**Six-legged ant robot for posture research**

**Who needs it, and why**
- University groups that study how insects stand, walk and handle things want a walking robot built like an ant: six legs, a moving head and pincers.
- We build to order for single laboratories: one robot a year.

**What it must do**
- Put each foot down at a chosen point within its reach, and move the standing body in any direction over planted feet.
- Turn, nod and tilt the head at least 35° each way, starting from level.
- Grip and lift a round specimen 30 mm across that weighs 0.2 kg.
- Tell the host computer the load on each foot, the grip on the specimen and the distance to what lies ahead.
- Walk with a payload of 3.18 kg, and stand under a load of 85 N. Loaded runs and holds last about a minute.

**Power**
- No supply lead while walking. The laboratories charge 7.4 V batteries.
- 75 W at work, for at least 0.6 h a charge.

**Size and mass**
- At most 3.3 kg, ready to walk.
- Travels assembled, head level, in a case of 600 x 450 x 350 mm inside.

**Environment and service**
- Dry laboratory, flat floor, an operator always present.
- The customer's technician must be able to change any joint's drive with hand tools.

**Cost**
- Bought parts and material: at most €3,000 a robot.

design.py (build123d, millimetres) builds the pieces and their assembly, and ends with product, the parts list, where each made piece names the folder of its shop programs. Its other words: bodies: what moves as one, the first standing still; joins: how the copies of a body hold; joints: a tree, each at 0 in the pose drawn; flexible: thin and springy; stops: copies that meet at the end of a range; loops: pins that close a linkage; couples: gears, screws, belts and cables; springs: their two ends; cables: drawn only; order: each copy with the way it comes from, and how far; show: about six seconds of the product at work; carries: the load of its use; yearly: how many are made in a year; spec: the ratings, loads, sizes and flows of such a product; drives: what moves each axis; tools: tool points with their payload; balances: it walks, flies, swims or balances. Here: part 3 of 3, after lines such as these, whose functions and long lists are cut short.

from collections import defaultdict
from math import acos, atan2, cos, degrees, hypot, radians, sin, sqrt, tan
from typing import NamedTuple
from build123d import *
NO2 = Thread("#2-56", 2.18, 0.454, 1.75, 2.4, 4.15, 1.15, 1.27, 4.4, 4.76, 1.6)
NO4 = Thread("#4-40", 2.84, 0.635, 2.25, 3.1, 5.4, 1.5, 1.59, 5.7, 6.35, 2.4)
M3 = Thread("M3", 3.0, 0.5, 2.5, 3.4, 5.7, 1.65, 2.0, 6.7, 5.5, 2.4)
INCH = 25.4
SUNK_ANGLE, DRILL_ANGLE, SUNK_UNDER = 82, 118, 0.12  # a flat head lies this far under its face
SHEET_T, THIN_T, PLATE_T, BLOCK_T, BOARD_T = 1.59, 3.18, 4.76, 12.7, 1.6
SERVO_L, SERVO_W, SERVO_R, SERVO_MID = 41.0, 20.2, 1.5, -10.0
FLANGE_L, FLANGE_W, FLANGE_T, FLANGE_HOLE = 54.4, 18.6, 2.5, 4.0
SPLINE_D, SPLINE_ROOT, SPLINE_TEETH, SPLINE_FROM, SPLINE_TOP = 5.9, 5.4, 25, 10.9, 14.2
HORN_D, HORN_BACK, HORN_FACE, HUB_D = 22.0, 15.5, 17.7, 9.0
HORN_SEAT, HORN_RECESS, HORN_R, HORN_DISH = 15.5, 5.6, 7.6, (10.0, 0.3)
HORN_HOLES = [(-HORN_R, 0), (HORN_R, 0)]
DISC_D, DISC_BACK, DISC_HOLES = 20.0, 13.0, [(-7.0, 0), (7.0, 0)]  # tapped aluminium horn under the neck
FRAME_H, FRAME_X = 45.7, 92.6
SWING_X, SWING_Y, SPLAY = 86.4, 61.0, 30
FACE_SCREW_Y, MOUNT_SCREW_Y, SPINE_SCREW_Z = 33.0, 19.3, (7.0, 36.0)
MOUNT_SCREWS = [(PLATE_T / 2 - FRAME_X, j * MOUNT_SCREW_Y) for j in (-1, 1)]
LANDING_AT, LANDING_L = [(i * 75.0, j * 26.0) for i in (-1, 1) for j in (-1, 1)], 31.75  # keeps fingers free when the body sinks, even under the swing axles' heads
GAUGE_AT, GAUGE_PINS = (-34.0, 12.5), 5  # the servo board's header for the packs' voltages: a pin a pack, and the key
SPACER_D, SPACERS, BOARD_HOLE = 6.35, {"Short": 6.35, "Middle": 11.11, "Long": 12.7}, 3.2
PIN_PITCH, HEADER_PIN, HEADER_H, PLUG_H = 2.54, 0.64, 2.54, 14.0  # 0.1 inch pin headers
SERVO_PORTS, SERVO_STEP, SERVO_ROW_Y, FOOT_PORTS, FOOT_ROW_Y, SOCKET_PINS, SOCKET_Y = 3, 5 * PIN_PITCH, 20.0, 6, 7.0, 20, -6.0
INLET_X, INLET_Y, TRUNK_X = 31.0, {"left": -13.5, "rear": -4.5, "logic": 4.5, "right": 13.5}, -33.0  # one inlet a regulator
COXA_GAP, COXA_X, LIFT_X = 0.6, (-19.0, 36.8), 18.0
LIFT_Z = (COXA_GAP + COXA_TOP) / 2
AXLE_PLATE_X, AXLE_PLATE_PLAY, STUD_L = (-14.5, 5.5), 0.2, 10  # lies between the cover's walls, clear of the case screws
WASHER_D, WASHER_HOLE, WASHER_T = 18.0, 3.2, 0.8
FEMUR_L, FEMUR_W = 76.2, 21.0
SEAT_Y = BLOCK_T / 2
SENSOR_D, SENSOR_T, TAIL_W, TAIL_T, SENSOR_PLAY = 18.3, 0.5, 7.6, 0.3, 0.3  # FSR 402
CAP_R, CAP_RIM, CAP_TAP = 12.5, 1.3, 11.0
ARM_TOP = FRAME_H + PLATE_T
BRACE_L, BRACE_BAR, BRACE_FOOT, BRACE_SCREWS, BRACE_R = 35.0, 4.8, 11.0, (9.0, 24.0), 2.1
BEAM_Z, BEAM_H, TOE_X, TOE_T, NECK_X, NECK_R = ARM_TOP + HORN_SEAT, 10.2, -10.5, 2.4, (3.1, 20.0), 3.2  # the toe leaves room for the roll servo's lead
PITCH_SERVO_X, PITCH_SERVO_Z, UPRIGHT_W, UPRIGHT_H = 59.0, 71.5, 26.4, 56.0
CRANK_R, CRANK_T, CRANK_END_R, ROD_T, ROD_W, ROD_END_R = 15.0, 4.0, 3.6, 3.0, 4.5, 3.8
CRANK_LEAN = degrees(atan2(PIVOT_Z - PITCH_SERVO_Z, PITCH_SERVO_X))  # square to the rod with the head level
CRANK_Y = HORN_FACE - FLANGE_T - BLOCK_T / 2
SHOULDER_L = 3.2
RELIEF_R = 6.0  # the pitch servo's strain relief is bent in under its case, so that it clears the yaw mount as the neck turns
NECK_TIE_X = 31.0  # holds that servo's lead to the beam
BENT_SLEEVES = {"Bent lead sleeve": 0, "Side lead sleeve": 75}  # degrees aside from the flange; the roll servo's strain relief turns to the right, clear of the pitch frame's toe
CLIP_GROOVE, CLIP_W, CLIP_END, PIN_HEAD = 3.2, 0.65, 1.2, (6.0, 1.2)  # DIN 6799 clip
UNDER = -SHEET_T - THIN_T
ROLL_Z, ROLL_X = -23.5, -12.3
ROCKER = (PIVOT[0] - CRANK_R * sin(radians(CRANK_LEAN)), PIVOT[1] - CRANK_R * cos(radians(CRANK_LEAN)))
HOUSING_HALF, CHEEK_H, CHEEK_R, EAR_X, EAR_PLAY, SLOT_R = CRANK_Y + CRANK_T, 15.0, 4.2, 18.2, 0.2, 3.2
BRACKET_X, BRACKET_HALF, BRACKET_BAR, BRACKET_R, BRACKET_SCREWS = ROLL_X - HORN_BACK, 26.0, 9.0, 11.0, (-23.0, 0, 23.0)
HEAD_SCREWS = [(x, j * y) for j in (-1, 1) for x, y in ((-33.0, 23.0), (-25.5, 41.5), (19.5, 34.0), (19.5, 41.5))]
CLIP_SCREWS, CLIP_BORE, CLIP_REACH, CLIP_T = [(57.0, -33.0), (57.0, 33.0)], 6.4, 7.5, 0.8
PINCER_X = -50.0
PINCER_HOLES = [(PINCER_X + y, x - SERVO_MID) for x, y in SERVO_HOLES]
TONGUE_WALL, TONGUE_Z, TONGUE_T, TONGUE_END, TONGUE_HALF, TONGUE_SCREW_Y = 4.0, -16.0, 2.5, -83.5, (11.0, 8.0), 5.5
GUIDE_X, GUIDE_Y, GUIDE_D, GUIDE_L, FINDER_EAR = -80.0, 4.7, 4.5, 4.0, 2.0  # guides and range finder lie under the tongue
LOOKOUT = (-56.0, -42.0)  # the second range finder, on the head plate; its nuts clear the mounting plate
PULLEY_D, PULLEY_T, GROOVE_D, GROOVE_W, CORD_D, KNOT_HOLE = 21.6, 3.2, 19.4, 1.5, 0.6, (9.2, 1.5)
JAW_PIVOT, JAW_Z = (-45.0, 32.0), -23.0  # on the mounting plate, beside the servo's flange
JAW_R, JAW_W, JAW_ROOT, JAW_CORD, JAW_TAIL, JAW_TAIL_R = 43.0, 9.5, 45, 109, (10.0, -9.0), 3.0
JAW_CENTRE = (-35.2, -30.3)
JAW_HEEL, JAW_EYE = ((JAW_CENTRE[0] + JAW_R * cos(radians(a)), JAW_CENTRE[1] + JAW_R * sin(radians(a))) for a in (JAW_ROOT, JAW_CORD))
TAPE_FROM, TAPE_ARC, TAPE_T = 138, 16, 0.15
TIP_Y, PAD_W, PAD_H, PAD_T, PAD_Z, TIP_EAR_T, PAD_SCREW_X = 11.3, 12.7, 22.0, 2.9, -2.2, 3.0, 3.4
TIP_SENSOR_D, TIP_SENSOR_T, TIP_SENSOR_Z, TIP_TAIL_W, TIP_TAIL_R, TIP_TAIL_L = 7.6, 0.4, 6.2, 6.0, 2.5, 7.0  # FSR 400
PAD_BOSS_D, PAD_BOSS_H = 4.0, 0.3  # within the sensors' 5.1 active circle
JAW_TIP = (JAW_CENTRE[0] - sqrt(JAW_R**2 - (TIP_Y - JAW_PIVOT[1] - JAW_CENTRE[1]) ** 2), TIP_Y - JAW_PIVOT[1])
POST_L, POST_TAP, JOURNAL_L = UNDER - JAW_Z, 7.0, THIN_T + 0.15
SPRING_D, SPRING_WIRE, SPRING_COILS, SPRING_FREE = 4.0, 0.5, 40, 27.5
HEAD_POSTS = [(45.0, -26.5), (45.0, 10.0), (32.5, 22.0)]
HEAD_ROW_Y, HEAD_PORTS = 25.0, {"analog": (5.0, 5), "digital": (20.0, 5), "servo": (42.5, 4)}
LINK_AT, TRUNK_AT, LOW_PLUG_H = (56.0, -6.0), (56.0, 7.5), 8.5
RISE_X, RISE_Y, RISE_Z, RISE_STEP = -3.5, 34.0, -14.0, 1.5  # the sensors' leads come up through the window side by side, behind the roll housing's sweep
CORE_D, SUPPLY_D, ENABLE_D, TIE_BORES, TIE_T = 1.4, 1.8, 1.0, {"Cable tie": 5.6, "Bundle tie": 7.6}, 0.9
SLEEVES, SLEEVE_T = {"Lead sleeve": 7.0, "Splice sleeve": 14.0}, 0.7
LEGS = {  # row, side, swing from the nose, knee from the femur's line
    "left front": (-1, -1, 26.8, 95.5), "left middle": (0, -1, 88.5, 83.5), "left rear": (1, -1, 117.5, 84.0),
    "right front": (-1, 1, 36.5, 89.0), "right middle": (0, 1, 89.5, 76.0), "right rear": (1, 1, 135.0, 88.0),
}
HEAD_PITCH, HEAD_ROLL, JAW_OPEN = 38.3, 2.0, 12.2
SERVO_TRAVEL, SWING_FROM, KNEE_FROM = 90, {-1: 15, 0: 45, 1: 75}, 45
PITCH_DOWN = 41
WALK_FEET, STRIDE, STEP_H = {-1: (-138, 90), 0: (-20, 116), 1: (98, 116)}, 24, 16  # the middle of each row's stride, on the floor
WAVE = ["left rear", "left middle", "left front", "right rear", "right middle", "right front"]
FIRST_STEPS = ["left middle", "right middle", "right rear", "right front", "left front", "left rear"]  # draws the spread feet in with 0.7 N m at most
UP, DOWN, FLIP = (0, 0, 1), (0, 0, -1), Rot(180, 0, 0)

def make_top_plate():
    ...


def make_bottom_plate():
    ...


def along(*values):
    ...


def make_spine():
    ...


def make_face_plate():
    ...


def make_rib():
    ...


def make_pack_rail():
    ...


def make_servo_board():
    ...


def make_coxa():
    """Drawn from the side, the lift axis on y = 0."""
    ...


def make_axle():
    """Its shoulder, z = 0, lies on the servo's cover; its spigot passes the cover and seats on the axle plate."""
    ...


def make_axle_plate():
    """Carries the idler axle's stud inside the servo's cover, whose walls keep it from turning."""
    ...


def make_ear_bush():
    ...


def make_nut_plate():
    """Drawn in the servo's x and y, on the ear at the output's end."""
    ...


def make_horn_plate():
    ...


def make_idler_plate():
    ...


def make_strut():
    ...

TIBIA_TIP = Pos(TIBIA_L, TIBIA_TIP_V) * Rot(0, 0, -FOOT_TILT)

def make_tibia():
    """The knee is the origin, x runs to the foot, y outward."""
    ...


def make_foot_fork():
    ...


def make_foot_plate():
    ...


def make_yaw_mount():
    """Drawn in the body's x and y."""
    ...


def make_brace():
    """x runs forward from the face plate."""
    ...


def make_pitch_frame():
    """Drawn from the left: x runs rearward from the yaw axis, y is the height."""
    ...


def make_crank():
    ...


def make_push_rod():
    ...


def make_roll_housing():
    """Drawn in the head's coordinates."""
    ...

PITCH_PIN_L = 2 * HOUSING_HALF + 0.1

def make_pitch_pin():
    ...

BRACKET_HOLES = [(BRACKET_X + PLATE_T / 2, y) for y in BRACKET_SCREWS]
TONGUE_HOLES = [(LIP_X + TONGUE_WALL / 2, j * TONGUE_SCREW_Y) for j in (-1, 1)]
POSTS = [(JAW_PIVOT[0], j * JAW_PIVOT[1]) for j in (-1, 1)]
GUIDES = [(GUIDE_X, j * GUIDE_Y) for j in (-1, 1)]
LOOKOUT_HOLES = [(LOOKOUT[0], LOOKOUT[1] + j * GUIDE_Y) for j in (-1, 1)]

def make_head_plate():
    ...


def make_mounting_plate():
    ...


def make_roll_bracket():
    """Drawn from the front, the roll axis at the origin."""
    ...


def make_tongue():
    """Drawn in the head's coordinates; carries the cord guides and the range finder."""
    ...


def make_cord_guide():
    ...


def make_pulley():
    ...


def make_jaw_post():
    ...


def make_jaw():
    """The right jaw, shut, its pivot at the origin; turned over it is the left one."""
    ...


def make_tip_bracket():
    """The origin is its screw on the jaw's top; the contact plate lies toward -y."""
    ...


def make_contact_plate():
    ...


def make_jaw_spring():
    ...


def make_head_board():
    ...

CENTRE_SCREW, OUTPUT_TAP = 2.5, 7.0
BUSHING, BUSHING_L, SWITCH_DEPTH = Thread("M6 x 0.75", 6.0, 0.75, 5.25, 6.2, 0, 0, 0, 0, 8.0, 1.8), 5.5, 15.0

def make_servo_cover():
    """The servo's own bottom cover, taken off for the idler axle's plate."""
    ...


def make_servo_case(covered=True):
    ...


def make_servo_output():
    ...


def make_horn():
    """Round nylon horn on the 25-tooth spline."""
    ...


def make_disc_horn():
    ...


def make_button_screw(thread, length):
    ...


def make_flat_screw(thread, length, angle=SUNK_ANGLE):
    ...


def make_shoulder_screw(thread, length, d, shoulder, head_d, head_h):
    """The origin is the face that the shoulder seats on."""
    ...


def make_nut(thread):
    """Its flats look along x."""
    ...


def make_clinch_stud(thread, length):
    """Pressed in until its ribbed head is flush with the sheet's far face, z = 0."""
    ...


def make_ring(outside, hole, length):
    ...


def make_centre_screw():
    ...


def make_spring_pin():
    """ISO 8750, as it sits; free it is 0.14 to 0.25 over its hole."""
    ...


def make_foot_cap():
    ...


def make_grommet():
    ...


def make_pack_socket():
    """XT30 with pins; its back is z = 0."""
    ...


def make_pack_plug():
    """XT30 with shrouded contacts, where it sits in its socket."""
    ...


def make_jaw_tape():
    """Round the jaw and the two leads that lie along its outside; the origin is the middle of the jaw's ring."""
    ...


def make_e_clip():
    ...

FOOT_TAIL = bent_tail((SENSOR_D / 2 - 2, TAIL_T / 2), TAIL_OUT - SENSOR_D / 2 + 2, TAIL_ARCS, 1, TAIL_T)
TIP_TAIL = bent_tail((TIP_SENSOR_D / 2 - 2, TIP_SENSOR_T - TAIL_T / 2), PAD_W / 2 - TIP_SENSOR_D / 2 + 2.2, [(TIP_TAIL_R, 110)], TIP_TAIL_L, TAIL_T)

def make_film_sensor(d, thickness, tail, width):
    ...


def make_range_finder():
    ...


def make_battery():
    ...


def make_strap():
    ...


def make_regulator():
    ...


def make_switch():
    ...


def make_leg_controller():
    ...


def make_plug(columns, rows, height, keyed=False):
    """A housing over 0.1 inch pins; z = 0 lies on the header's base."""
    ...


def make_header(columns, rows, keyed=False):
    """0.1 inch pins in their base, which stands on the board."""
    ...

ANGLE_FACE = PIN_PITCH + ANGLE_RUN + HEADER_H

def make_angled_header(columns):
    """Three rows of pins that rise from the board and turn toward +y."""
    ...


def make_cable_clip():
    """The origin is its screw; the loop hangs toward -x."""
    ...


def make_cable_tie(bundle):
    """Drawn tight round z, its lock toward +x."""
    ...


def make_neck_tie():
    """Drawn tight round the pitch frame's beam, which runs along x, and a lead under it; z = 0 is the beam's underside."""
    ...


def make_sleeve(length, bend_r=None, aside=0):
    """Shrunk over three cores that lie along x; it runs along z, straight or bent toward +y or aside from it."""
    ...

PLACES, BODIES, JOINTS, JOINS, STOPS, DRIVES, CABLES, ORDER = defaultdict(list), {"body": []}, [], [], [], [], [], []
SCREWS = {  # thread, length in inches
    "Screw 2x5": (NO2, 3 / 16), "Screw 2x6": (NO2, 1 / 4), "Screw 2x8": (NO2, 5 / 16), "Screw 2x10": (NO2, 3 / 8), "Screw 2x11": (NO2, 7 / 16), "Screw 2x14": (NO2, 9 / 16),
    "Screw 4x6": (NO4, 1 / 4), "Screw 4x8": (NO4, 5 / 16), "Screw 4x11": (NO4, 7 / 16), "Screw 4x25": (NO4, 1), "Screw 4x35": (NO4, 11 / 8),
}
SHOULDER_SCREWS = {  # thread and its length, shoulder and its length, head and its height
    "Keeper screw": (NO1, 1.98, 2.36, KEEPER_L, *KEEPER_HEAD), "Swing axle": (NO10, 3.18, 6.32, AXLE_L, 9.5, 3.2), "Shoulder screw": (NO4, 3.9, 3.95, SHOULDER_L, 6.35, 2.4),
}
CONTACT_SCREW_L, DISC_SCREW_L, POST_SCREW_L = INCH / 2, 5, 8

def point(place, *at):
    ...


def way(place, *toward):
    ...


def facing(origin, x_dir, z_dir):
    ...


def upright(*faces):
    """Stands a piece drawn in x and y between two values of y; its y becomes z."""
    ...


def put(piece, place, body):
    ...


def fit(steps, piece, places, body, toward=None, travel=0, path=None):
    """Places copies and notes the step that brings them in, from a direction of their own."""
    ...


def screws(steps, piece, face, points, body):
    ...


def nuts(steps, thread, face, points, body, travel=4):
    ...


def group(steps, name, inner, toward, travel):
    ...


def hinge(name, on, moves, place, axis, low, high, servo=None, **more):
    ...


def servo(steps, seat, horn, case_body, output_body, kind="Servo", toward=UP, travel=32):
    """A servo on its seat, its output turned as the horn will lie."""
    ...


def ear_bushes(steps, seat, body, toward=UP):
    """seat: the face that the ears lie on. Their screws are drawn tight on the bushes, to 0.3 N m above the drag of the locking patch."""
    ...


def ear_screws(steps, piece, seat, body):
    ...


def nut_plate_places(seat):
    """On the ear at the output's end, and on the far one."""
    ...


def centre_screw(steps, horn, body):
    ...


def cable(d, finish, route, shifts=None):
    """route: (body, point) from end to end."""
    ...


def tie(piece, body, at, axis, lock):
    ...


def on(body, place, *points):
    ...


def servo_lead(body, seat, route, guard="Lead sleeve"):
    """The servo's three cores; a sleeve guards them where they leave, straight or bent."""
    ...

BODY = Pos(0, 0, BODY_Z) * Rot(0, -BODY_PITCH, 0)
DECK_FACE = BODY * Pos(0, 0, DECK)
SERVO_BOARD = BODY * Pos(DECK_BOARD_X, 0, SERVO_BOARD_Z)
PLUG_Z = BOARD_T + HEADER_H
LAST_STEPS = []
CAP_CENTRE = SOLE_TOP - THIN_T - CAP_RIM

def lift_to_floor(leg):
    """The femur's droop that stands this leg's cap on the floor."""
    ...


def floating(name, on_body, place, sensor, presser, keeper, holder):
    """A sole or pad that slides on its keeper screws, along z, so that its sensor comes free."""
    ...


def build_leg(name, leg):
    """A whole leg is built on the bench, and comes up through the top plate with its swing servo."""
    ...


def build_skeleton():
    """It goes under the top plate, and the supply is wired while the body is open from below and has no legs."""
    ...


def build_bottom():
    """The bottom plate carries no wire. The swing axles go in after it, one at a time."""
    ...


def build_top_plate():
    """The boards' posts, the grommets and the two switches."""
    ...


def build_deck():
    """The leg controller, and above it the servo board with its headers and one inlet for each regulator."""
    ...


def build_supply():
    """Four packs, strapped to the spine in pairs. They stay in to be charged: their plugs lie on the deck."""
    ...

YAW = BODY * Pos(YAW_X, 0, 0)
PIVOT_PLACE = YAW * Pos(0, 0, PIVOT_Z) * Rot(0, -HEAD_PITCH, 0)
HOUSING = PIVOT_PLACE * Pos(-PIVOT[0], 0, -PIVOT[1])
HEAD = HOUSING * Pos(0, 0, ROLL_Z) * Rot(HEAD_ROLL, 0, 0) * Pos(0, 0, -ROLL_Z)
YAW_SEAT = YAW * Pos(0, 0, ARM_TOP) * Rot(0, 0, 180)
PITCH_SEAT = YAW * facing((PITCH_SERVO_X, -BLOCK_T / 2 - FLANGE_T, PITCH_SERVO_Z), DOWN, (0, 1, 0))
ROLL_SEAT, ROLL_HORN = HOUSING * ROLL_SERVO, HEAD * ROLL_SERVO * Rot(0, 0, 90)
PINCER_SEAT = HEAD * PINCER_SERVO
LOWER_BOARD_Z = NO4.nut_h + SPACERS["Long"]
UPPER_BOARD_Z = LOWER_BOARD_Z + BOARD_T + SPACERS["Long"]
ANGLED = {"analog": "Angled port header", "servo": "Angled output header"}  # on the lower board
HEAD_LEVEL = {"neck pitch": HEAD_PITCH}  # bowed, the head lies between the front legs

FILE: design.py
def build_neck():
    mount = []
    fit(mount, "Yaw mount", BODY * Pos(0, 0, FRAME_H), "body")
    fit(mount, "Brace", BODY * Pos(-FRAME_X, 0, 0) * Rot(0, 0, 180) * upright(PLATE_T / 2), "body", (0, -1, 0), 10)
    screws(mount, "Screw 2x10", BODY * Pos(0, 0, ARM_TOP), along(*[-FRAME_X - x for x in BRACE_SCREWS]), "body")
    group(ORDER, "yaw mount", mount, way(BODY, -1, 0, 0), 12)
    screws(ORDER, "Screw 2x8", BODY * Pos(0, 0, ARM_TOP), MOUNT_SCREWS, "body")
    screws(ORDER, "Screw 2x14", BODY * facing((-FRAME_X - BRACE_BAR, 0, 0), UP, (-1, 0, 0)), along(SPINE_SCREW_Z[0]), "body")
    hinge("neck yaw", "body", "neck", YAW, UP, -SERVO_TRAVEL / 2, SERVO_TRAVEL / 2, servo(ORDER, YAW_SEAT, YAW_SEAT, "body", "neck"), after=HEAD_LEVEL)
    ear_screws(ORDER, "Screw 4x6", YAW_SEAT, "body")
    fit(ORDER, "Disc horn", YAW_SEAT, "neck", UP, 5)
    centre_screw(ORDER, YAW_SEAT, "neck")

    # pitch frame with its servo and crank
    frame, crank = [], []
    crank_place = YAW * Pos(PITCH_SERVO_X, 0, PITCH_SERVO_Z) * Rot(0, 180 + CRANK_LEAN - HEAD_PITCH, 0)
    horn = crank_place * facing((0, CRANK_Y - HORN_FACE, 0), (1, 0, 0), (0, 1, 0))
    low, high = HEAD_PITCH - PITCH_DOWN, HEAD_PITCH - PITCH_DOWN + SERVO_TRAVEL
    fit(frame, "Pitch frame", YAW * upright(BLOCK_T / 2), "neck")
    hinge("neck pitch", "neck", "crank", crank_place, (0, 1, 0), low, high, servo(frame, PITCH_SEAT, horn, "neck", "crank", toward=DOWN, travel=14))
    ear_screws(frame, "Screw 4x8", PITCH_SEAT * Pos(0, 0, FLANGE_T) * FLIP, "neck")
    fit(crank, "Crank", crank_place * upright(CRANK_Y, CRANK_Y + CRANK_T), "crank")
    fit(crank, "Horn", horn, "crank", DOWN, 5)
    screws(crank, "Screw 2x5", horn * Pos(0, 0, HORN_BACK) * FLIP, HORN_HOLES, "crank")
    group(frame, "crank", crank, way(YAW, 0, 1, 0), 8)
    centre_screw(frame, horn, "crank")
    group(ORDER, "pitch frame", frame, way(YAW, *UP), 10)
    for p, travel in zip(DISC_HOLES, (8, 45)):  # the rear one comes down its well
        fit(ORDER, "Disc screw", YAW * Pos(*p, BEAM_Z + TOE_T), "neck", UP, travel)

    # roll housing on its pin, and the push rod that closes the parallelogram
    housing = []
    fit(housing, "Roll housing", HOUSING, "roll housing")
    hinge("neck roll", "roll housing", "head", HOUSING * Pos(0, 0, ROLL_Z), (1, 0, 0), -SERVO_TRAVEL / 2 - HEAD_ROLL, SERVO_TRAVEL / 2 - HEAD_ROLL, servo(housing, ROLL_SEAT, ROLL_HORN, "roll housing", "head"), after=HEAD_LEVEL)
    ear_screws(housing, "Screw 4x6", ROLL_SEAT, "roll housing")
    group(ORDER, "roll housing", housing, way(YAW, -0.8, 0, 0.6), 25)
    hinge("head tilt", "neck", "roll housing", PIVOT_PLACE, (0, 1, 0), low, high)
    pin_place = PIVOT_PLACE * facing((0, -HOUSING_HALF, 0), (1, 0, 0), (0, -1, 0))
    pin = fit(ORDER, "Pitch pin", pin_place, "roll housing", UP, 30)
    JOINS.append([fit(ORDER, "Clip", pin_place * Pos(0, 0, -PITCH_PIN_L - CLIP_W + 0.02) * Rot(0, 0, 90), "roll housing", (-1, 0, 0), 8), pin, "snap"])
    rod = crank_place * Pos(0, HOUSING_HALF, CRANK_R) * Rot(0, HEAD_PITCH - 180, 0) * Rot(0, 0, 180)
    play = (SHOULDER_L - ROD_T) / 2
    fit(ORDER, "Push rod", rod * upright(-play), "push rod", UP, 10)
    ends = [crank_place * facing((0, HOUSING_HALF, CRANK_R), (1, 0, 0), (0, 1, 0)), HOUSING * facing((ROCKER[0], HOUSING_HALF, ROCKER[1]), (1, 0, 0), (0, 1, 0))]
    for end, body in zip(ends, ("crank", "roll housing")):
        fit(ORDER, "Shoulder screw", end, body, UP, 9)
    hinge("rod", "crank", "push rod", ends[0], UP, None, None)
    return [{"between": ["push rod", "roll housing"], "at": ends[1].position, "axis": way(ends[1], *UP)}]


def cord_arm():
    """The lever that a cord has about its jaw's pivot."""
    eye = point(Pos(*JAW_PIVOT) * Rot(0, 0, -JAW_OPEN), *JAW_EYE)
    return abs((eye - Vector(*JAW_PIVOT)).cross((eye - Vector(GUIDE_X - GUIDE_D / 2, GUIDE_Y)).normalized()).Z)


JAW_RATIO = (GROOVE_D + CORD_D) / 2 / cord_arm()
PINCERS_SHUT = JAW_OPEN / JAW_RATIO

def build_jaw(steps, side):
    name = "right jaw" if side > 0 else "left jaw"
    pivot = HEAD * Pos(JAW_PIVOT[0], side * JAW_PIVOT[1], JAW_Z)
    top = pivot * Pos(0, 0, -0.05) * Rot(0, 0, -side * JAW_OPEN)
    at = lambda p, z=0: top * Pos(p[0], side * p[1], z)
    inner = []
    flat = top * (Pos(0, 0, -THIN_T) if side > 0 else FLIP)
    jaw = fit(inner, "Jaw", flat, name)
    fit(inner, "Screw 2x5", at(JAW_EYE, 2 * CORD_D), name, UP, 6)  # clamps two turns of the cord; the jaws are set to meet here
    anchor = []
    fit(anchor, "Screw 2x10", at(JAW_TAIL, -SCREWS["Screw 2x10"][1] * INCH) * FLIP, name)
    fit(anchor, "Nut 2", at(JAW_TAIL, -THIN_T - NO2.nut_h), name, UP, 6)
    group(inner, name + " spring anchor", anchor, way(top, *DOWN), 5)
    tip, pad_body = [], name.replace("jaw", "pad")
    pad = at(JAW_TIP, PAD_Z) * facing((0, -side * TIP_Y, 0), (-1, 0, 0), (0, -side, 0))
    films = [pad * Pos(0, k * TIP_SENSOR_Z, -PAD_T) * FLIP for k in (-1, 1)]
    bracket = fit(tip, "Tip bracket", at(JAW_TIP) * Rot(0, 0, 90 - side * 90), name)
    sensors = fit(tip, "Tip sensor", films, name, DOWN, 18)
    JOINS.extend([sensor, bracket, "glue"] for sensor in sensors)
    plate = fit(tip, "Contact plate", pad, pad_body, UP, 5)
    keepers = fit(tip, "Keeper screw", [pad * Pos(i * PAD_SCREW_X, 0, PAD_BOSS_H - PAD_T) * FLIP for i in (-1, 1)], pad_body, UP, 6)
    group(inner, name + " tip", tip, way(top, *UP), 16)
    fit(inner, "Screw 4x6", at(JAW_TIP, TIP_EAR_T), name, UP, 8)
    group(steps, name, inner, way(HEAD, *DOWN), 8)
    JOINS.append([fit(steps, "Clip", pivot * Pos(0, 0, -JOURNAL_L - CLIP_W + 0.02), "head", (-1, 0, 0), 8), f"Jaw post-{1 + (side > 0)}", "snap"])
    hinge(name, "head", name, pivot, (0, 0, side), (PINCERS_SHUT - SERVO_TRAVEL) * JAW_RATIO, JAW_OPEN)
    floating(pad_body, name, pad, sensors[0], plate, keepers[0], bracket)

    # the aramid cord: from its knot, off the pulley, round its guide, to the screw in the jaw
    r, groove_z, guide_z = (GROOVE_D + CORD_D) / 2, UNDER - HORN_BACK + PULLEY_T / 2 + side * CORD_D / 2, TONGUE_Z - TONGUE_T - GUIDE_L / 2 + side * CORD_D
    wound = [(PINCER_X + r * sin(radians(a)), -SERVO_MID - r * cos(radians(a)), groove_z) for a in (87, 66, 42, 0)]
    knot = [(PINCER_X + KNOT_HOLE[0], -SERVO_MID, z) for z in (UNDER - HORN_BACK + PULLEY_T, groove_z)]
    round_guide = [(GUIDE_X - (GUIDE_D + CORD_D) / 2 * sin(radians(a)), side * (GUIDE_Y - (GUIDE_D + CORD_D) / 2 * cos(radians(a))), guide_z) for a in (0, 40, 78)]
    cable(CORD_D, "#e6dcae plastic", on("pulley", HEAD, *knot, *wound[:-1]) + on("head", HEAD, wound[-1], *round_guide) + [(name, at((JAW_EYE[0], JAW_EYE[1] - NO2.d / 2), 0.6).position)])

    # the sensors' leads are taped along the outside of the jaw, then rise through the right side of the window
    tape = put("Jaw tape", flat * Pos(*JAW_CENTRE, THIN_T / 2) * Rot(0, 0, TAPE_FROM), name)
    LAST_STEPS.append({"put": [tape], "in_place": "wound"})
    JOINS.append([tape, jaw, "glue"])
    _, end, heading = TIP_TAIL
    for film in films:
        k = 1 if (film.position - pad.position).dot(way(HEAD, *UP)) > 0 else -1
        start, r, z = on(name, film, *[((end + heading * t).X, 0, (end + heading * t).Y) for t in (0, 1.5)]), JAW_R + (JAW_W + CORE_D) / 2, (k * CORE_D - THIN_T) / 2
        ring = [(name, at((JAW_CENTRE[0] + r * cos(radians(a)), JAW_CENTRE[1] + r * sin(radians(a))), z).position) for a in (TAPE_FROM + TAPE_ARC + 1, TAPE_FROM + TAPE_ARC / 2, TAPE_FROM - 1, 120, 102, 84, 66)]
        heel = [(-47, side * 42.5, JAW_Z + z), (-35, side * 39, JAW_Z + 3 + z)]
        cross = [(-32 + k, -29, -13), (-34 + k, -17, -8), (-34 + k, 22, -8)] if side < 0 else []
        column = side + 1 + (k > 0)
        cable(CORE_D, "white plastic", start + ring + on("head", HEAD, *heel, *cross, *through_window(column), *into_lower_board("analog", column)))
    return {"follows": name, "drive": "pincers", "ratio": JAW_RATIO, "cable": True}, at(JAW_TAIL, -THIN_T - NO2.nut_h - SPRING_D / 2 - 0.3).position


def through_window(column):
    """A sensor's lead passes under the roll housing's upright and rises behind it."""
    x, z = RISE_X + column * RISE_STEP, RISE_Z - column * RISE_STEP
    return [(x - 17, RISE_Y, z), (x - 8, RISE_Y, z), (x - 1, RISE_Y, z + 6), (x, RISE_Y + 2, 0), (x + 2, RISE_Y + 8, 4)]


def into_lower_board(port, column):
    """A plug on an angled header of the lower head board, where a hand reaches it, and the last points of its lead."""
    middle, count = HEAD_PORTS[port]
    x, y, z = middle + (column - (count - 1) / 2) * PIN_PITCH, HEAD_ROW_Y + ANGLE_FACE, LOWER_BOARD_Z + BOARD_T + 1.5 * PIN_PITCH
    JOINS.append([fit(LAST_STEPS, "Servo plug", HEAD * facing((x, y, z), (1, 0, 0), (0, 1, 0)), "head", UP, 8), ANGLED[port] + "-1", "press"])
    return [(x, y + PLUG_H + run, z - drop) for run, drop in ((3, 14), (9, 7), (4, 0), (0, 0))]


def build_head():
    # the bracket goes on the roll servo first; the pincer servo would hide its centre screw
    bracket, head, reel = [], [], []
    fit(bracket, "Roll bracket", HEAD * facing((BRACKET_X, 0, ROLL_Z), (0, 1, 0), (1, 0, 0)), "head")
    fit(bracket, "Horn", ROLL_HORN, "head", UP, 6)
    screws(bracket, "Screw 2x6", ROLL_HORN * Pos(0, 0, HORN_FACE), HORN_HOLES, "head")
    group(ORDER, "roll bracket", bracket, way(ROLL_HORN, *UP), 8)
    centre_screw(ORDER, ROLL_HORN, "head")

    fit(head, "Mounting plate", HEAD * Pos(0, 0, UNDER), "head")
    fit(head, "Jaw post", [HEAD * Pos(*p, JAW_Z) for p in POSTS], "head", DOWN, 8)
    fit(head, "Post screw", [HEAD * Pos(*p, -SHEET_T - SUNK_UNDER) for p in POSTS], "head", UP, POST_SCREW_L + 1)
    fit(head, "Head plate", HEAD * Pos(0, 0, -SHEET_T), "head", UP, 5)
    screws(head, "Screw 2x5", HEAD, HEAD_SCREWS, "head")
    hinge("pincers", "head", "pulley", PINCER_SEAT, DOWN, PINCERS_SHUT - SERVO_TRAVEL, PINCERS_SHUT, servo(head, PINCER_SEAT, PINCER_SEAT, "head", "pulley"))
    ear_bushes(head, PINCER_SEAT, "head")
    fit(head, "Nut plate", nut_plate_places(PINCER_SEAT), "head", UP, 20)
    screws(head, "Screw 4x11", HEAD, PINCER_HOLES, "head")
    fit(reel, "Pulley", PINCER_SEAT * Pos(0, 0, HORN_BACK - PULLEY_T), "pulley")
    fit(reel, "Horn", PINCER_SEAT, "pulley", UP, 6)
    screws(reel, "Screw 2x5", PINCER_SEAT * Pos(0, 0, HORN_FACE), HORN_HOLES, "pulley")
    group(head, "pulley", reel, way(PINCER_SEAT, *UP), 14)
    centre_screw(head, PINCER_SEAT, "pulley")

    tongue, finder_z = [], TONGUE_Z - TONGUE_T - GUIDE_L
    fit(tongue, "Tongue", HEAD, "head")
    screws(tongue, "Screw 2x11", HEAD * Pos(0, 0, TONGUE_Z), GUIDES, "head")
    fit(tongue, "Cord guide", [HEAD * Pos(*p, finder_z) for p in GUIDES], "head", DOWN, 12)
    fit(tongue, "Range finder", HEAD * Pos(0, 0, finder_z), "head", DOWN, 8)
    nuts(tongue, NO2, HEAD * Pos(0, 0, finder_z - FINDER_EAR) * FLIP, GUIDES, "head", 6)
    group(head, "tongue", tongue, way(HEAD, -1, 0, 0), 8)
    screws(head, "Screw 2x8", HEAD * Pos(0, 0, -SHEET_T), TONGUE_HOLES, "head")
    fit(head, "Range finder", HEAD * Pos(LOOKOUT[0] - GUIDE_X, LOOKOUT[1], 0) * FLIP, "head", DOWN, 8)  # looks out over the jaws
    screws(head, "Screw 2x6", HEAD * Pos(0, 0, FINDER_EAR), LOOKOUT_HOLES, "head")
    nuts(head, NO2, HEAD * Pos(0, 0, -SHEET_T) * FLIP, [(x, -y) for x, y in LOOKOUT_HOLES], "head")
    couples, hooks = zip(*[build_jaw(head, side) for side in (-1, 1)])
    across = (hooks[1] - hooks[0]).normalized()
    spring = fit(head, "Jaw spring", facing(hooks[0] + across * NO2.d / 2, way(HEAD, 1, 0, 0), across), "head", (1, 0, 0), 8)

    # two boards on three posts, and two clips for the harness
    screws(head, "Screw 4x35", HEAD * Pos(0, 0, -SHEET_T) * FLIP, [(x, -y) for x, y in HEAD_POSTS], "head")
    nuts(head, NO4, HEAD, HEAD_POSTS, "head", 35)
    ports = {name: (x, HEAD_ROW_Y) for name, (x, _) in HEAD_PORTS.items()}
    sites = {"analog": ("Port header", ports["analog"]), "digital": ("Port header", ports["digital"]), "servo": ("Output header", ports["servo"]), "link": ("Link header", LINK_AT), "trunk": ("Trunk header", TRUNK_AT)}
    for z, kind, angled in ((LOWER_BOARD_Z, "Lower head board", ANGLED), (UPPER_BOARD_Z, "Head board", {})):
        fit(head, "Long spacer", [HEAD * Pos(*p, z - SPACERS["Long"]) for p in HEAD_POSTS], "head", UP, 33)
        inner = []
        board = fit(inner, kind, HEAD * Pos(0, 0, z), "head")
        headers = {site: fit(inner, angled.get(site, piece), HEAD * Pos(*at, z + BOARD_T), "head", UP, 5) for site, (piece, at) in sites.items()}
        JOINS.extend([header, board, "solder"] for header in headers.values())
        if z == LOWER_BOARD_Z:
            link_header = headers["link"]
            JOINS.append([fit(inner, "Trunk block", HEAD * Pos(*TRUNK_AT, z + PLUG_Z), "head", UP, 8), headers["trunk"], "press"])  # the trunk stays on the head, and is unplugged at the deck
        else:
            stack = fit(inner, "Stack socket", HEAD * Pos(*LINK_AT, LOWER_BOARD_Z + PLUG_Z), "head", DOWN, 5)
            JOINS.extend([[stack, board, "solder"], [stack, link_header, "press"]])  # socket and the pins above it are one long-tailed part
        group(head, "lower board" if z == LOWER_BOARD_Z else "upper board", inner, way(HEAD, *UP), 20)
    nuts(head, NO4, HEAD * Pos(0, 0, UPPER_BOARD_Z + BOARD_T), HEAD_POSTS, "head")
    screws(head, "Screw 2x5", HEAD, CLIP_SCREWS, "head")
    fit(head, "Cable clip", [HEAD * Pos(*p, -SHEET_T) for p in CLIP_SCREWS], "head", DOWN, 6)
    nuts(head, NO2, HEAD * Pos(0, 0, -SHEET_T - 2 * CLIP_T) * FLIP, CLIP_SCREWS, "head")
    group(ORDER, "head", head, way(HEAD, *UP), 45)
    screws(ORDER, "Screw 2x10", HEAD, BRACKET_HOLES, "head")
    return list(couples), [{"copy": spring, "from": ["left jaw", hooks[0] + across * NO2.d / 2], "to": ["right jaw", hooks[1] - across * NO2.d / 2]}]


def wire_head():
    plug = HEAD * Pos(HEAD_PORTS["servo"][0] - 1.5 * PIN_PITCH, HEAD_ROW_Y, UPPER_BOARD_Z + PLUG_Z)
    JOINS.append([fit(LAST_STEPS, "Servo plug", plug, "head", UP, 8), "Output header-1", "press"])
    hank, span = HEAD * Pos(-35, 33, 23) * Rot(0, -28, 0), 49  # the pincer servo's spare lead, folded between two ties
    there = lambda z, sag: [(0, 0, z), (span / 2, 2, z + sag), (span, 0, z)]
    folded = [(-8, -2, -1), *there(-CORE_D, -1), (span + 7, 0, -4), (span + 11, 0, 0), (span + 7, 0, 4), *there(CORE_D, 2)[::-1], (-5, 1, 4), (-8, 3, 2), (-5, 2, 0), *there(0, 0), (span + 21, -4, -2)]
    servo_lead("head", PINCER_SEAT, on("head", hank, *folded) + on("head", plug, (-1.5, 0, PLUG_H + 5), (0, 0, PLUG_H)))
    for x in (0, span):
        tie("Cable tie", "head", point(hank, x, 0, 0), way(hank, 1, 0, 0), way(hank, 0, 1, 0))
    clip = lambda j, z: [(CLIP_SCREWS[1][0] - CLIP_REACH, j * CLIP_SCREWS[1][1] + y, z - SHEET_T - CLIP_T - CLIP_BORE / 2) for y in (-5, 5)]
    window = lambda x, y: [(x + 9, y * 1.1, -12), (x, y, -6), (x, y, 2)]
    across = [(22, -33, -18), (30, -46, -12), (43, -47, -7), *clip(-1, 1.5), *clip(1, 1.5), (42, 46, -7), (30, 43, -9), *window(13, 31)[1:], (24, 33, 5)]
    # the pitch servo's lead turns with the neck as far as its tie; only the loop beyond that flexes
    tied = [(NECK_TIE_X + x, 1.5 * CORE_D - BLOCK_T / 2, BEAM_Z - CORE_D / 2) for x in (6, 0, -6)]
    servo_lead("neck", PITCH_SEAT, on("neck", YAW, (57, -22, 55), (45, -16, 56.5), (42, -8, 64.5), *tied, (16, -8, 63)) + on("head", HEAD, *across, *into_lower_board("servo", 0)), "Bent lead sleeve")
    LAST_STEPS.append({"put": [band := put("Neck tie", YAW * Pos(NECK_TIE_X, 0, BEAM_Z), "neck")], "in_place": "tied"})
    JOINS.append([band, "Pitch frame-1", "tie"])
    servo_lead("body", YAW_SEAT, on("body", YAW, (-24, 6, 29), (-16, 22, 30), (8, 28, 44), (10, 32, 66)) + on("head", HEAD, *window(12, 35), (28, 37, 6), *into_lower_board("servo", 1)))
    servo_lead("roll housing", ROLL_SEAT, on("roll housing", HOUSING, (9, 8.5, -39.7), (8, 14, -38), (7, 22, -32)) + on("head", HEAD, (7, 31, -14), (6, 34, -4), (8, 35, 4), (30, 41, 7), *into_lower_board("servo", 2)), "Side lead sleeve")
    finder = on("head", HEAD, (GUIDE_X + 11, 3, -28), (-62, 5, -29), (-48, 14, -36), (-30, 30, -33), *through_window(4), *into_lower_board("analog", 4))
    cable(1.6, "black plastic", finder)
    # the second range finder's lead rises in front of the boards to the upper one
    port = HEAD * Pos(HEAD_PORTS["analog"][0] - 2 * PIN_PITCH, HEAD_ROW_Y, UPPER_BOARD_Z + PLUG_Z)
    JOINS.append([fit(LAST_STEPS, "Servo plug", port, "head", UP, 8), "Port header-2", "press"])
    rise = [(LOOKOUT[0] + 11, -40, 5), (-38, -39, 6), (-28, -34, 14), (-20, -22, 30), (-14, -2, 44), (-7, 16, 52)]
    cable(1.6, "black plastic", on("head", HEAD, *rise) + on("head", port, (0, -1.5, PLUG_H + 5), (0, 0, PLUG_H)))
    # the servo and logic rails and the serial line, from the servo board to the lower head board
    trunk = SERVO_BOARD * Pos(TRUNK_X, 0, PLUG_Z)
    JOINS.append([fit(LAST_STEPS, "Trunk plug", trunk, "body", UP, 16), "Trunk header-1", "press"])
    z = LOWER_BOARD_Z + PLUG_Z + LOW_PLUG_H - 2.5
    cable(3.4, "#5a1a1e plastic", on("body", trunk, (0, 0, PLUG_H), (-2, 1, PLUG_H + 8), (-16, 10, PLUG_H + 14), (-40, 22, PLUG_H + 8)) + on("neck", YAW, (58, 36, 86), (40, 46, 80), (24, 36, 88), (24, 20, 102))
          + on("head", HEAD, (47, 19, -15), *clip(1, -1.2), (56, 49, -7), (63, 51, 1), (57, 42, 14), (TRUNK_AT[0], 27, z), (TRUNK_AT[0], TRUNK_AT[1] + 2 * PIN_PITCH, z)))


build_top_plate()
build_skeleton()
for leg_name, leg_pose in LEGS.items():
    build_leg(leg_name, leg_pose)
build_bottom()
build_deck()
LOOPS = build_neck()
COUPLES, SPRINGS = build_head()
wire_head()
build_supply()
ORDER += LAST_STEPS


def copies(piece, shape):
    return [place * shape for place in PLACES[piece]]


def button_screws(piece):
    thread, inches = SCREWS[piece]
    return copies(piece, make_button_screw(thread, inches * INCH))


def shoulder_screws(piece):
    return copies(piece, make_shoulder_screw(*SHOULDER_SCREWS[piece]))


if __name__ == "__main__":
    cap, output, xt_socket, xt_plug = make_foot_cap(), make_servo_output(), make_pack_socket(), make_pack_plug()
    assembly = Compound(children=[
        *copies("Top plate", make_top_plate()),  # Top plate
        *copies("Bottom plate", make_bottom_plate()),  # Bottom plate
        *copies("Spine", make_spine()),  # Spine
        *copies("Face plate", make_face_plate()),  # Face plate
        *copies("Rib", make_rib()),  # Rib
        *copies("Pack rail", make_pack_rail()),  # Pack rail
        *copies("Coxa", make_coxa()),  # Coxa
        *copies("Axle", make_axle()),  # Axle
        *copies("Axle plate", make_axle_plate()),  # Axle plate
        *copies("Ear bush", make_ear_bush()),  # Ear bush
        *copies("Nut plate", make_nut_plate()),  # Nut plate
        *copies("Horn plate", make_horn_plate()),  # Horn plate
        *copies("Idler plate", make_idler_plate()),  # Idler plate
        *copies("Strut", make_strut()),  # Strut
        *copies("Tibia", make_tibia()),  # Tibia
        *copies("Foot fork", make_foot_fork()),  # Foot fork
        *copies("Foot plate", make_foot_plate()),  # Foot plate
        *copies("Yaw mount", make_yaw_mount()),  # Yaw mount
        *copies("Brace", make_brace()),  # Brace
        *copies("Pitch frame", make_pitch_frame()),  # Pitch frame
        *copies("Crank", make_crank()),  # Crank
        *copies("Push rod", make_push_rod()),  # Push rod
        *copies("Roll housing", make_roll_housing()),  # Roll housing
        *copies("Pitch pin", make_pitch_pin()),  # Pitch pin
        *copies("Roll bracket", make_roll_bracket()),  # Roll bracket
        *copies("Mounting plate", make_mounting_plate()),  # Mounting plate
        *copies("Head plate", make_head_plate()),  # Head plate
        *copies("Tongue", make_tongue()),  # Tongue
        *copies("Cord guide", make_cord_guide()),  # Cord guide
        *copies("Pulley", make_pulley()),  # Pulley
        *copies("Jaw post", make_jaw_post()),  # Jaw post
        *copies("Jaw", make_jaw()),  # Jaw
        *copies("Tip bracket", make_tip_bracket()),  # Tip bracket
        *copies("Contact plate", make_contact_plate()),  # Contact plate
        *copies("Jaw spring", make_jaw_spring()),  # Jaw spring
        *copies("Servo board", make_servo_board()),  # Servo board
        *copies("Head board", make_head_board()),  # Head board
        *copies("Lower head board", make_head_board()),  # Lower head board
        *copies("Horn", make_horn()),  # Horn
        *copies("Disc horn", make_disc_horn()),  # Disc horn
        *copies("Range finder", make_range_finder()),  # Range finder
        *copies("Battery", make_battery()),  # Battery
        *copies("Switch nut", make_nut(BUSHING)),  # Switch nut
        *copies("Servo header", make_header(SERVO_PORTS, 3)),  # Servo header
        *copies("Sensor header", make_header(FOOT_PORTS, 3)),  # Sensor header
        *copies("Trunk header", make_header(2, 4, keyed=True)),  # Trunk header
        *copies("Gauge header", make_header(1, GAUGE_PINS, keyed=True)),  # Gauge header
        *copies("Port header", make_header(HEAD_PORTS["analog"][1], 3)),  # Port header
        *copies("Output header", make_header(HEAD_PORTS["servo"][1], 3)),  # Output header
        *copies("Link header", make_header(2, 5)),  # Link header
        *copies("Controller header", make_header(SOCKET_PINS, 2)),  # Controller header
        *copies("Angled port header", make_angled_header(HEAD_PORTS["analog"][1])),  # Angled port header
        *copies("Angled output header", make_angled_header(HEAD_PORTS["servo"][1])),  # Angled output header
        *copies("Cable tie", make_cable_tie(TIE_BORES["Cable tie"])),  # Cable tie
        *copies("Bundle tie", make_cable_tie(TIE_BORES["Bundle tie"])),  # Bundle tie
        *copies("Lead sleeve", make_sleeve(SLEEVES["Lead sleeve"])),  # Lead sleeve
        *copies("Bent lead sleeve", make_sleeve(SLEEVES["Lead sleeve"], RELIEF_R, BENT_SLEEVES["Bent lead sleeve"])),  # Bent lead sleeve
        *copies("Side lead sleeve", make_sleeve(SLEEVES["Lead sleeve"], RELIEF_R, BENT_SLEEVES["Side lead sleeve"])),  # Side lead sleeve
        *copies("Neck tie", make_neck_tie()),  # Neck tie
        *copies("Splice sleeve", make_sleeve(SLEEVES["Splice sleeve"])),  # Splice sleeve
        *copies("Grommet", make_grommet()),  # Grommet
        *copies("Pack plug", xt_plug),  # Pack plug
        *copies("Pack socket", xt_socket),  # Pack socket
        *copies("Rail plug", xt_plug),  # Rail plug
        *copies("Rail socket", xt_socket),  # Rail socket
        *copies("Jaw tape", make_jaw_tape()),  # Jaw tape
        *copies("Regulator", make_regulator()),  # Regulator
        *copies("Switch", make_switch()),  # Switch
        *copies("Leg controller", make_leg_controller()),  # Leg controller
        *copies("Cable clip", make_cable_clip()),  # Cable clip
        *copies("Front cap", cap),  # Front cap
        *copies("Middle cap", cap),  # Middle cap
        *copies("Rear cap", cap),  # Rear cap
        *copies("Servo", make_servo_case()),  # Servo
        *copies("Servo output", output),  # Servo output
        *copies("Axle servo", make_servo_case(covered=False)),  # Axle servo
        *copies("Axle servo cover", make_servo_cover()),  # Axle servo cover
        *copies("Axle servo output", output),  # Axle servo output
        *copies("Horn screw", make_centre_screw()),  # Horn screw
        *copies("Contact screw", make_flat_screw(NO4, CONTACT_SCREW_L)),  # Contact screw
        *copies("Post screw", make_flat_screw(M3, POST_SCREW_L, 90)),  # Post screw
        *copies("Disc screw", make_button_screw(M3, DISC_SCREW_L)),  # Disc screw
        *copies("Nut 2", make_nut(NO2)),  # Nut 2
        *copies("Nut 4", make_nut(NO4)),  # Nut 4
        *copies("Axle stud", make_clinch_stud(M3, STUD_L)),  # Axle stud
        *copies("Axle washer", make_ring(WASHER_D, WASHER_HOLE, WASHER_T)),  # Axle washer
        *copies("Axle nut", make_nut(M3)),  # Axle nut
        *copies("Foot pin", make_spring_pin()),  # Foot pin
        *copies("Clip", make_e_clip()),  # Clip
        *copies("Short spacer", make_ring(SPACER_D, NO4.d, SPACERS["Short"])),  # Short spacer
        *copies("Landing post", make_ring(SPACER_D, NO4.d, LANDING_L)),  # Landing post
        *copies("Middle spacer", make_ring(SPACER_D, NO4.clear, SPACERS["Middle"])),  # Middle spacer
        *copies("Long spacer", make_ring(SPACER_D, NO4.clear, SPACERS["Long"])),  # Long spacer
        *copies("Foot sensor", make_film_sensor(SENSOR_D, SENSOR_T, FOOT_TAIL, TAIL_W)),  # Foot sensor
        *copies("Tip sensor", make_film_sensor(TIP_SENSOR_D, TIP_SENSOR_T, TIP_TAIL, TIP_TAIL_W)),  # Tip sensor
        *copies("Battery strap", make_strap()),  # Battery strap
        *copies("Servo plug", make_plug(1, 3, PLUG_H)),  # Servo plug
        *copies("Trunk block", make_plug(2, 4, LOW_PLUG_H, keyed=True)),  # Trunk block
        *copies("Trunk plug", make_plug(2, 4, PLUG_H, keyed=True)),  # Trunk plug
        *copies("Gauge plug", make_plug(1, GAUGE_PINS, PLUG_H, keyed=True)),  # Gauge plug
        *copies("Stack socket", make_plug(2, 5, SPACERS["Long"] - HEADER_H)),  # Stack socket
        *shoulder_screws("Keeper screw"),  # Keeper screw
        *shoulder_screws("Swing axle"),  # Swing axle
        *shoulder_screws("Shoulder screw"),  # Shoulder screw
        *button_screws("Screw 2x5"),  # Screw 2x5
        *button_screws("Screw 2x6"),  # Screw 2x6
        *button_screws("Screw 2x8"),  # Screw 2x8
        *button_screws("Screw 2x10"),  # Screw 2x10
        *button_screws("Screw 2x11"),  # Screw 2x11
        *button_screws("Screw 2x14"),  # Screw 2x14
        *button_screws("Screw 4x6"),  # Screw 4x6
        *button_screws("Screw 4x8"),  # Screw 4x8
        *button_screws("Screw 4x11"),  # Screw 4x11
        *button_screws("Screw 4x25"),  # Screw 4x25
        *button_screws("Screw 4x35"),  # Screw 4x35
    ])


def made(folder, material="aluminium 6061-T6", finish="aluminium"):
    return {"folder": folder, "material": material, "finish": finish}


def black_plate(folder):
    return made(folder, finish="#1d1d1f anodised aluminium")


def bought(name, finish, material, grams=None, threads=()):
    return {"bought": name, "finish": finish, "material": material, **({"grams": grams} if grams else {}), **({"threads": list(threads)} if threads else {})}


def threaded(male, d, pitch, start, end):
    return {"male": male, "d": d, "pitch": pitch, "from": [0, 0, start], "to": [0, 0, end]}


def fastener(name, thread, male, start, end):
    return bought(name + ", self-locking patch" * male, "stainless steel", "stainless steel 304", threads=[threaded(male, thread.d, thread.pitch, start, end)])


def servo_parts(kind, name, grams):
    return {kind: bought(name, "black plastic", "ABS", grams), kind + " output": bought(name, "brass", "brass C360", 3, [threaded(False, CENTRE_SCREW, 0.45, SPLINE_TOP, SPLINE_TOP - OUTPUT_TAP)])}


def foot_to(name, x, y, height):
    """The values of a leg's three joints that put its cap so high above this point of the floor."""
    row, side, swing, knee = LEGS[name]
    p = point((BODY * Pos(row * SWING_X, side * SWING_Y, LIFT_Z)).inverse(), x, y, CAP_R + height)
    shin, beside = point(TIBIA_TIP, -CAP_CENTRE, 0, 0), SEAT_Y - THIN_T / 2
    out = sqrt(p.X**2 + p.Y**2 - beside**2)
    span = hypot(out - LIFT_X, p.Z)
    corner = lambda a, b, opposite: degrees(acos((a**2 + b**2 - opposite**2) / (2 * a * b)))
    return {name + " swing": round(180 - degrees(atan2(side * p.Y, p.X) - atan2(beside, out)) - swing, 2),
            name + " lift": round(degrees(atan2(-p.Z, out - LIFT_X)) - corner(FEMUR_L, span, shin.length) - lift_to_floor(LEGS[name]), 2),
            name + " knee": round(180 - corner(FEMUR_L, shin.length, span) + degrees(atan2(shin.Y, shin.X)) - knee, 2)}


def walk(beat, legs=WAVE, height=0):
    """The wave gait at this beat of its six. A foot swings forward for one beat and pushes back for five."""
    move = {}
    for name in legs:
        row, side = LEGS[name][:2]
        (x, y), phase = WALK_FEET[row], (beat - WAVE.index(name)) % len(WAVE)
        back = 1 - phase if phase < 1 else (phase - 1) / (len(WAVE) - 1)
        move |= foot_to(name, x + STRIDE * (back - 0.5), side * y, STEP_H if 0 < phase < 1 else height)
    return move


HEAD_WHILE_WALKING = [{"pincers": (PINCERS_SHUT - SERVO_TRAVEL) * k / 12, "neck yaw": round(25 * sin(radians(30 * k)), 1)} for k in range(1, 13)]
SERVO_NAME, COVER_GRAMS = "standard-size hobby servo, 6 V, 1 A at stall, 0.82 N m, with potentiometer and driver", 3  # MPI MX-450HP

product = {
    "name": "Six-legged ant robot",
    "yearly": 1,
    "pieces": {
        **{name: black_plate(name.lower().replace(" ", "_")) for name in ("Top plate", "Bottom plate", "Horn plate", "Idler plate", "Head plate")},
        **{name: made(name.lower().replace(" ", "_")) for name in (
            "Spine", "Face plate", "Rib", "Coxa", "Strut", "Tibia", "Foot fork", "Foot plate", "Yaw mount", "Brace", "Pitch frame", "Crank", "Push rod",
            "Roll housing", "Roll bracket", "Mounting plate", "Tongue", "Pulley", "Jaw", "Tip bracket", "Contact plate", "Axle plate", "Nut plate")},
        **{name: made(name.lower().replace(" ", "_"), "stainless steel 303", "stainless steel") for name in ("Axle", "Pitch pin", "Jaw post", "Cord guide")},
        **{name: bought("rubber half-ball foot 25 mm, #4-40 insert", colour + " rubber", "rubber", 5, [threaded(False, NO4.d, NO4.pitch, 0, -CAP_TAP)])
           for name, colour in (("Front cap", "#e8321e"), ("Middle cap", "#1fa850"), ("Rear cap", "#19a5e0"))},
        "Ear bush": made("ear_bush", "brass C360", "brass"),
        "Pack rail": made("pack_rail", "ABS", "black plastic"),
        "Jaw spring": made("jaw_spring", "spring steel", "steel"),
        "Servo board": made("servo_board", "FR4", "#1c3a2c plastic"),
        "Head board": made("head_board", "FR4", "black plastic"),
        "Lower head board": made("lower_head_board", "FR4", "black plastic"),  # the same bare board with other headers
        **servo_parts("Servo", SERVO_NAME, 48),
        **servo_parts("Axle servo", SERVO_NAME, 48 - COVER_GRAMS),
        "Axle servo cover": bought(SERVO_NAME, "black plastic", "ABS", COVER_GRAMS),  # the case's own four screws hold it
        "Horn": bought("round servo horn 22 mm, 25 teeth", "white plastic", "PA6"),
        "Disc horn": bought("aluminium disc servo horn 20 mm, 25 teeth, tapped M3", "aluminium", "aluminium 6061-T6", threads=[
            {**threaded(False, M3.d, M3.pitch, 0, 0), "from": [*p, HORN_SEAT], "to": [*p, DISC_BACK]} for p in DISC_HOLES]),
        "Horn screw": bought("pan head horn screw M2.5 x 6, self-locking patch", "blackened steel", "mild steel S235", threads=[threaded(True, CENTRE_SCREW, 0.45, 0, -6)]),
        **{name: fastener(f"button head socket screw {thread.name} x {inches:g} in", thread, True, 0, -inches * INCH) for name, (thread, inches) in SCREWS.items()},
        **{name: fastener("shoulder screw " + size, SHOULDER_SCREWS[name][0], True, 0, -SHOULDER_SCREWS[name][1]) for name, size in (
            ("Keeper screw", "3/32 x 3/32 in, #1-72, low head"), ("Swing axle", "1/4 x 1/8 in, #10-32, short thread"), ("Shoulder screw", "5/32 x 1/8 in, #4-40"))},

        "Contact screw": fastener("cross-recessed flat head screw ASME B18.6.3, #4-40 x 0.5 in", NO4, True, -NO4.d * 0.6, -CONTACT_SCREW_L),
        "Post screw": {"bought": f"ISO10642 M3x{POST_SCREW_L}"},
        "Disc screw": {"bought": f"ISO7380 M3x{DISC_SCREW_L}"},
        "Nut 2": fastener("hexagon nut #2-56", NO2, False, 0, NO2.nut_h),
        "Nut 4": fastener("hexagon nut #4-40", NO4, False, 0, NO4.nut_h),
        "Axle stud": {"bought": f"STUD M3x{STUD_L}", "finish": "stainless steel"},
        "Axle washer": bought("fender washer M3 x 18", "stainless steel", "stainless steel 304"),
        "Axle nut": {"bought": "ISO4032 M3", "finish": "stainless steel"},  # put on with medium thread locker
        "Foot pin": bought("coiled spring pin ISO 8750, 2 x 10", "steel", "spring steel"),
        "Clip": {"bought": "DIN6799 3.2"},
        "Short spacer": bought("nylon standoff 6.35 x 6.35, tapped #4-40", "white plastic", "PA6", threads=[threaded(False, NO4.d, NO4.pitch, 0, SPACERS["Short"])]),
        "Landing post": bought(f"aluminium standoff 6.35 x {LANDING_L:g}, tapped #4-40", "aluminium", "aluminium 6061-T6", threads=[threaded(False, NO4.d, NO4.pitch, 0, LANDING_L)]),
        **{size + " spacer": bought(f"nylon spacer 6.35 x {SPACERS[size]:g}", "white plastic", "PA6") for size in ("Middle", "Long")},
        "Foot sensor": {**bought("force-sensing resistor FSR 402", "#4fb58c plastic", "PET", 0.3), "flexible": True},
        "Tip sensor": {**bought("force-sensing resistor FSR 400", "#4fb58c plastic", "PET", 0.1), "flexible": True},
        "Range finder": bought("infrared range sensor 5 V 0.15 W", "black plastic", "ABS", 2),
        "Battery": bought("lithium-ion battery pack 2 x 18650, 7.4 V 2400 mAh, with protection, thermistor and 10 A fuse", "black plastic", "PVC", 100),
        **{name: bought("keyed plug XT30U-F, 2 poles, 15 A", "black plastic", "PA6", 1) for name in ("Pack plug", "Rail plug")},
        "Pack socket": bought("keyed socket XT30U-M, 2 poles, 15 A", "black plastic", "PA6", 1),
        "Rail socket": bought("keyed board socket XT30UPB-M, 2 poles, 15 A", "black plastic", "PA6", 1),
        "Jaw tape": {**bought("clear adhesive tape 12 mm", "#e6dcd8 plastic", "PET"), "flexible": True},
        "Grommet": bought("rubber grommet for an 8 mm hole, bore 5", "black rubber", "rubber"),
        "Battery strap": {**bought("hook-and-loop strap 12 mm", "black plastic", "fabric"), "flexible": True},
        "Regulator": bought("switching regulator module 6 V 10 A, with enable input, droop sharing and reverse blocking for parallel use", "black plastic", "PVC", 15),
        "Switch": bought("miniature toggle switch, 3 poles, 28 V 6 A each", "nickel", "brass C260", 8, [threaded(True, BUSHING.d, BUSHING.pitch, 0, BUSHING_L)]),
        "Switch nut": fastener("panel nut M6 x 0.75", BUSHING, False, 0, BUSHING.nut_h),
        **{name: bought(f"pin header {rows} x {pins}, 3 A a pin", "gold", "brass C260", round(0.06 * rows * pins, 1)) for name, rows, pins in (
            ("Servo header", 3, SERVO_PORTS), ("Sensor header", 3, FOOT_PORTS), ("Trunk header", 2, 4), ("Port header", 3, 5), ("Output header", 3, 4), ("Link header", 2, 5),
            ("Controller header", 2, SOCKET_PINS), ("Gauge header", 1, GAUGE_PINS))},
        **{name: bought(f"right-angle pin header 3 x {HEAD_PORTS[port][1]}, 3 A a pin", "gold", "brass C260", round(0.3 * HEAD_PORTS[port][1], 1)) for port, name in ANGLED.items()},
        "Leg controller": bought("DSP controller module 6 V 1.2 W, 26 servo outputs, 8 analogue inputs, 2 serial ports", "#1c4a30 plastic", "FR4", 28),
        **{name: bought(what, "black plastic", "PA6") for name, what in (
            ("Servo plug", "servo plug, 3 pins"), ("Trunk block", "keyed side-entry plug, 2 x 4 pins"), ("Trunk plug", "keyed crimp plug, 2 x 4 pins"),
            ("Gauge plug", "keyed crimp plug, 1 x 5 pins"), ("Stack socket", "stacking socket, 2 x 5 pins"))},  # three-pin plugs have plus in the middle, and do no harm if turned round
        "Cable clip": bought("nylon P-clip 6.4 mm", "white plastic", "PA6"),
        **{name: bought("nylon cable tie 2.5 mm", "#ece6d2 plastic", "PA6") for name in (*TIE_BORES, "Neck tie")},
        **{name: bought(f"heat-shrink sleeve 4.8 x {length:g}", "black rubber", "rubber") for name, length in (SLEEVES | dict.fromkeys(BENT_SLEEVES, SLEEVES["Lead sleeve"])).items()},
    },
    "bodies": BODIES,
    "joins": JOINS,
    "joints": JOINTS,
    "stops": STOPS,
    "loops": LOOPS,
    "couples": COUPLES,
    "springs": SPRINGS,
    # Each pack feeds its own inlet on the servo board through its 10 A fuse, its plug on the deck and a 6 V 10 A regulator. Supply cores are 0.75 mm2; minus is common.
    # Servo rail, 6 V: the left, right and rear regulators in parallel, 30 A, for all 22 servos: 12 A at work, 22 A with all stalled. Their three packs drain together:
    # 53 Wh, 0.66 h at 72 W with the regulators' loss. Logic rail, 6 V: the fourth regulator, 0.5 A.
    # On the board each leg and the trunk has a 2.6 A resettable fuse against a short in its leads, and the logic rail one of 0.75 A.
    # Pack gauge: a 0.34 mm2 lead from each pack's socket to the gauge header, and dividers to the last two analogue inputs, one for the mean of the three servo packs and
    # one for the logic pack. Under 6.6 V on either, well before a pack's protection cuts it off, the host sets the load down and lays the body on the floor.
    # The left switch closes the enable loops of the three servo regulators and so cuts all drives; there is no other stop button. The right switch does so for the logic.
    # 18 leg servos, 1 A each at stall, driver and potentiometer inside: three-core leads to their leg's header, pulsed by the leg controller through the 2 x 20 header.
    # 6 foot sensors: three-core leads, two cores in use, to the servo board's middle header, each over a 10 k divider to an analogue input.
    # The trunk (0.14 mm2 a core, two for each pole of the servo rail) goes to the lower head board; the stacking socket takes both rails and I2C to the upper one. Yaw, pitch and
    # roll servos, the four tip sensors and the range finder under the tongue each plug into the lower head board from the side, the pincer servo and the other range finder into the upper one. There are no brakes and no fans.
    # The trunk's seven cores, each range finder's three and each tip sensor's two are drawn as one cable each
    # The host computer plugs into the leg controller, which passes the head's commands on
    "cables": CABLES,
    # The most that a lift or knee servo bears, in N m. Feet at WALK_FEET: 0.25 standing, 0.39 in the wave gait, 0.71 in it with the 3.18 kg. Getting up from the floor: 0.44, since the landing posts hold the lift axes 48 up and the feet can stand 80 from them.
    # The 85 N is a standing load: 0.82 on those feet, 0.65 with the body raised by 30 and the feet drawn in. Spread as posed, the legs bear 0.51 and take no payload.
    # The neck pitch servo bears 0.19 with the head level, 0.27 with 0.05 kg in the jaws and 0.50 with 0.2 kg.
    # All payloads are short-time loads, over the servos' rating. The host reads them from the foot sensors, and after two minutes sets them down or lays the body on the floor.
    # With 0.2 kg in the jaws the centre of mass stays 22 inside the five standing feet.
    "drives": DRIVES,
    "tools": [{"on": "Contact plate-1", "at": PLACES["Contact plate"][0].position, "payload_kg": 0.2},  # what the jaws lift; they grip with 7 N for long and 21 N at stall
              {"on": "Top plate-1", "at": DECK_FACE.position, "payload_kg": 3.18}],
    "balances": True,
    "order": ORDER,
    "show": [
        *[{"move": walk(0, [name], height), "seconds": seconds} for name in FIRST_STEPS for height, seconds in ((STEP_H, 0.22), (0, 0.1))],
        {"move": {"neck pitch": 30}, "seconds": 0.3},
        *[{"move": {**walk((k + 1) / 2), **head}, "seconds": 0.18} for k, head in enumerate(HEAD_WHILE_WALKING)],
        {"move": {"neck pitch": 0}, "seconds": 0.3},
        {"move": {"pincers": PINCERS_SHUT - 4}, "seconds": 0.4},
        {"move": {"neck pitch": 55, "neck roll": 22}, "seconds": 0.5},
        {"move": {"neck roll": -25}, "seconds": 0.4},
        {"move": {"neck pitch": 0, "neck roll": 0, "pincers": 0}, "seconds": 0.5},
    ],
    "carries": [{"on": ["Top plate-1"], "newtons": 85}],
    "spec": {"grams": 2860, "volts": 7.4, "watts": 75, "run_hours": 0.6},
}
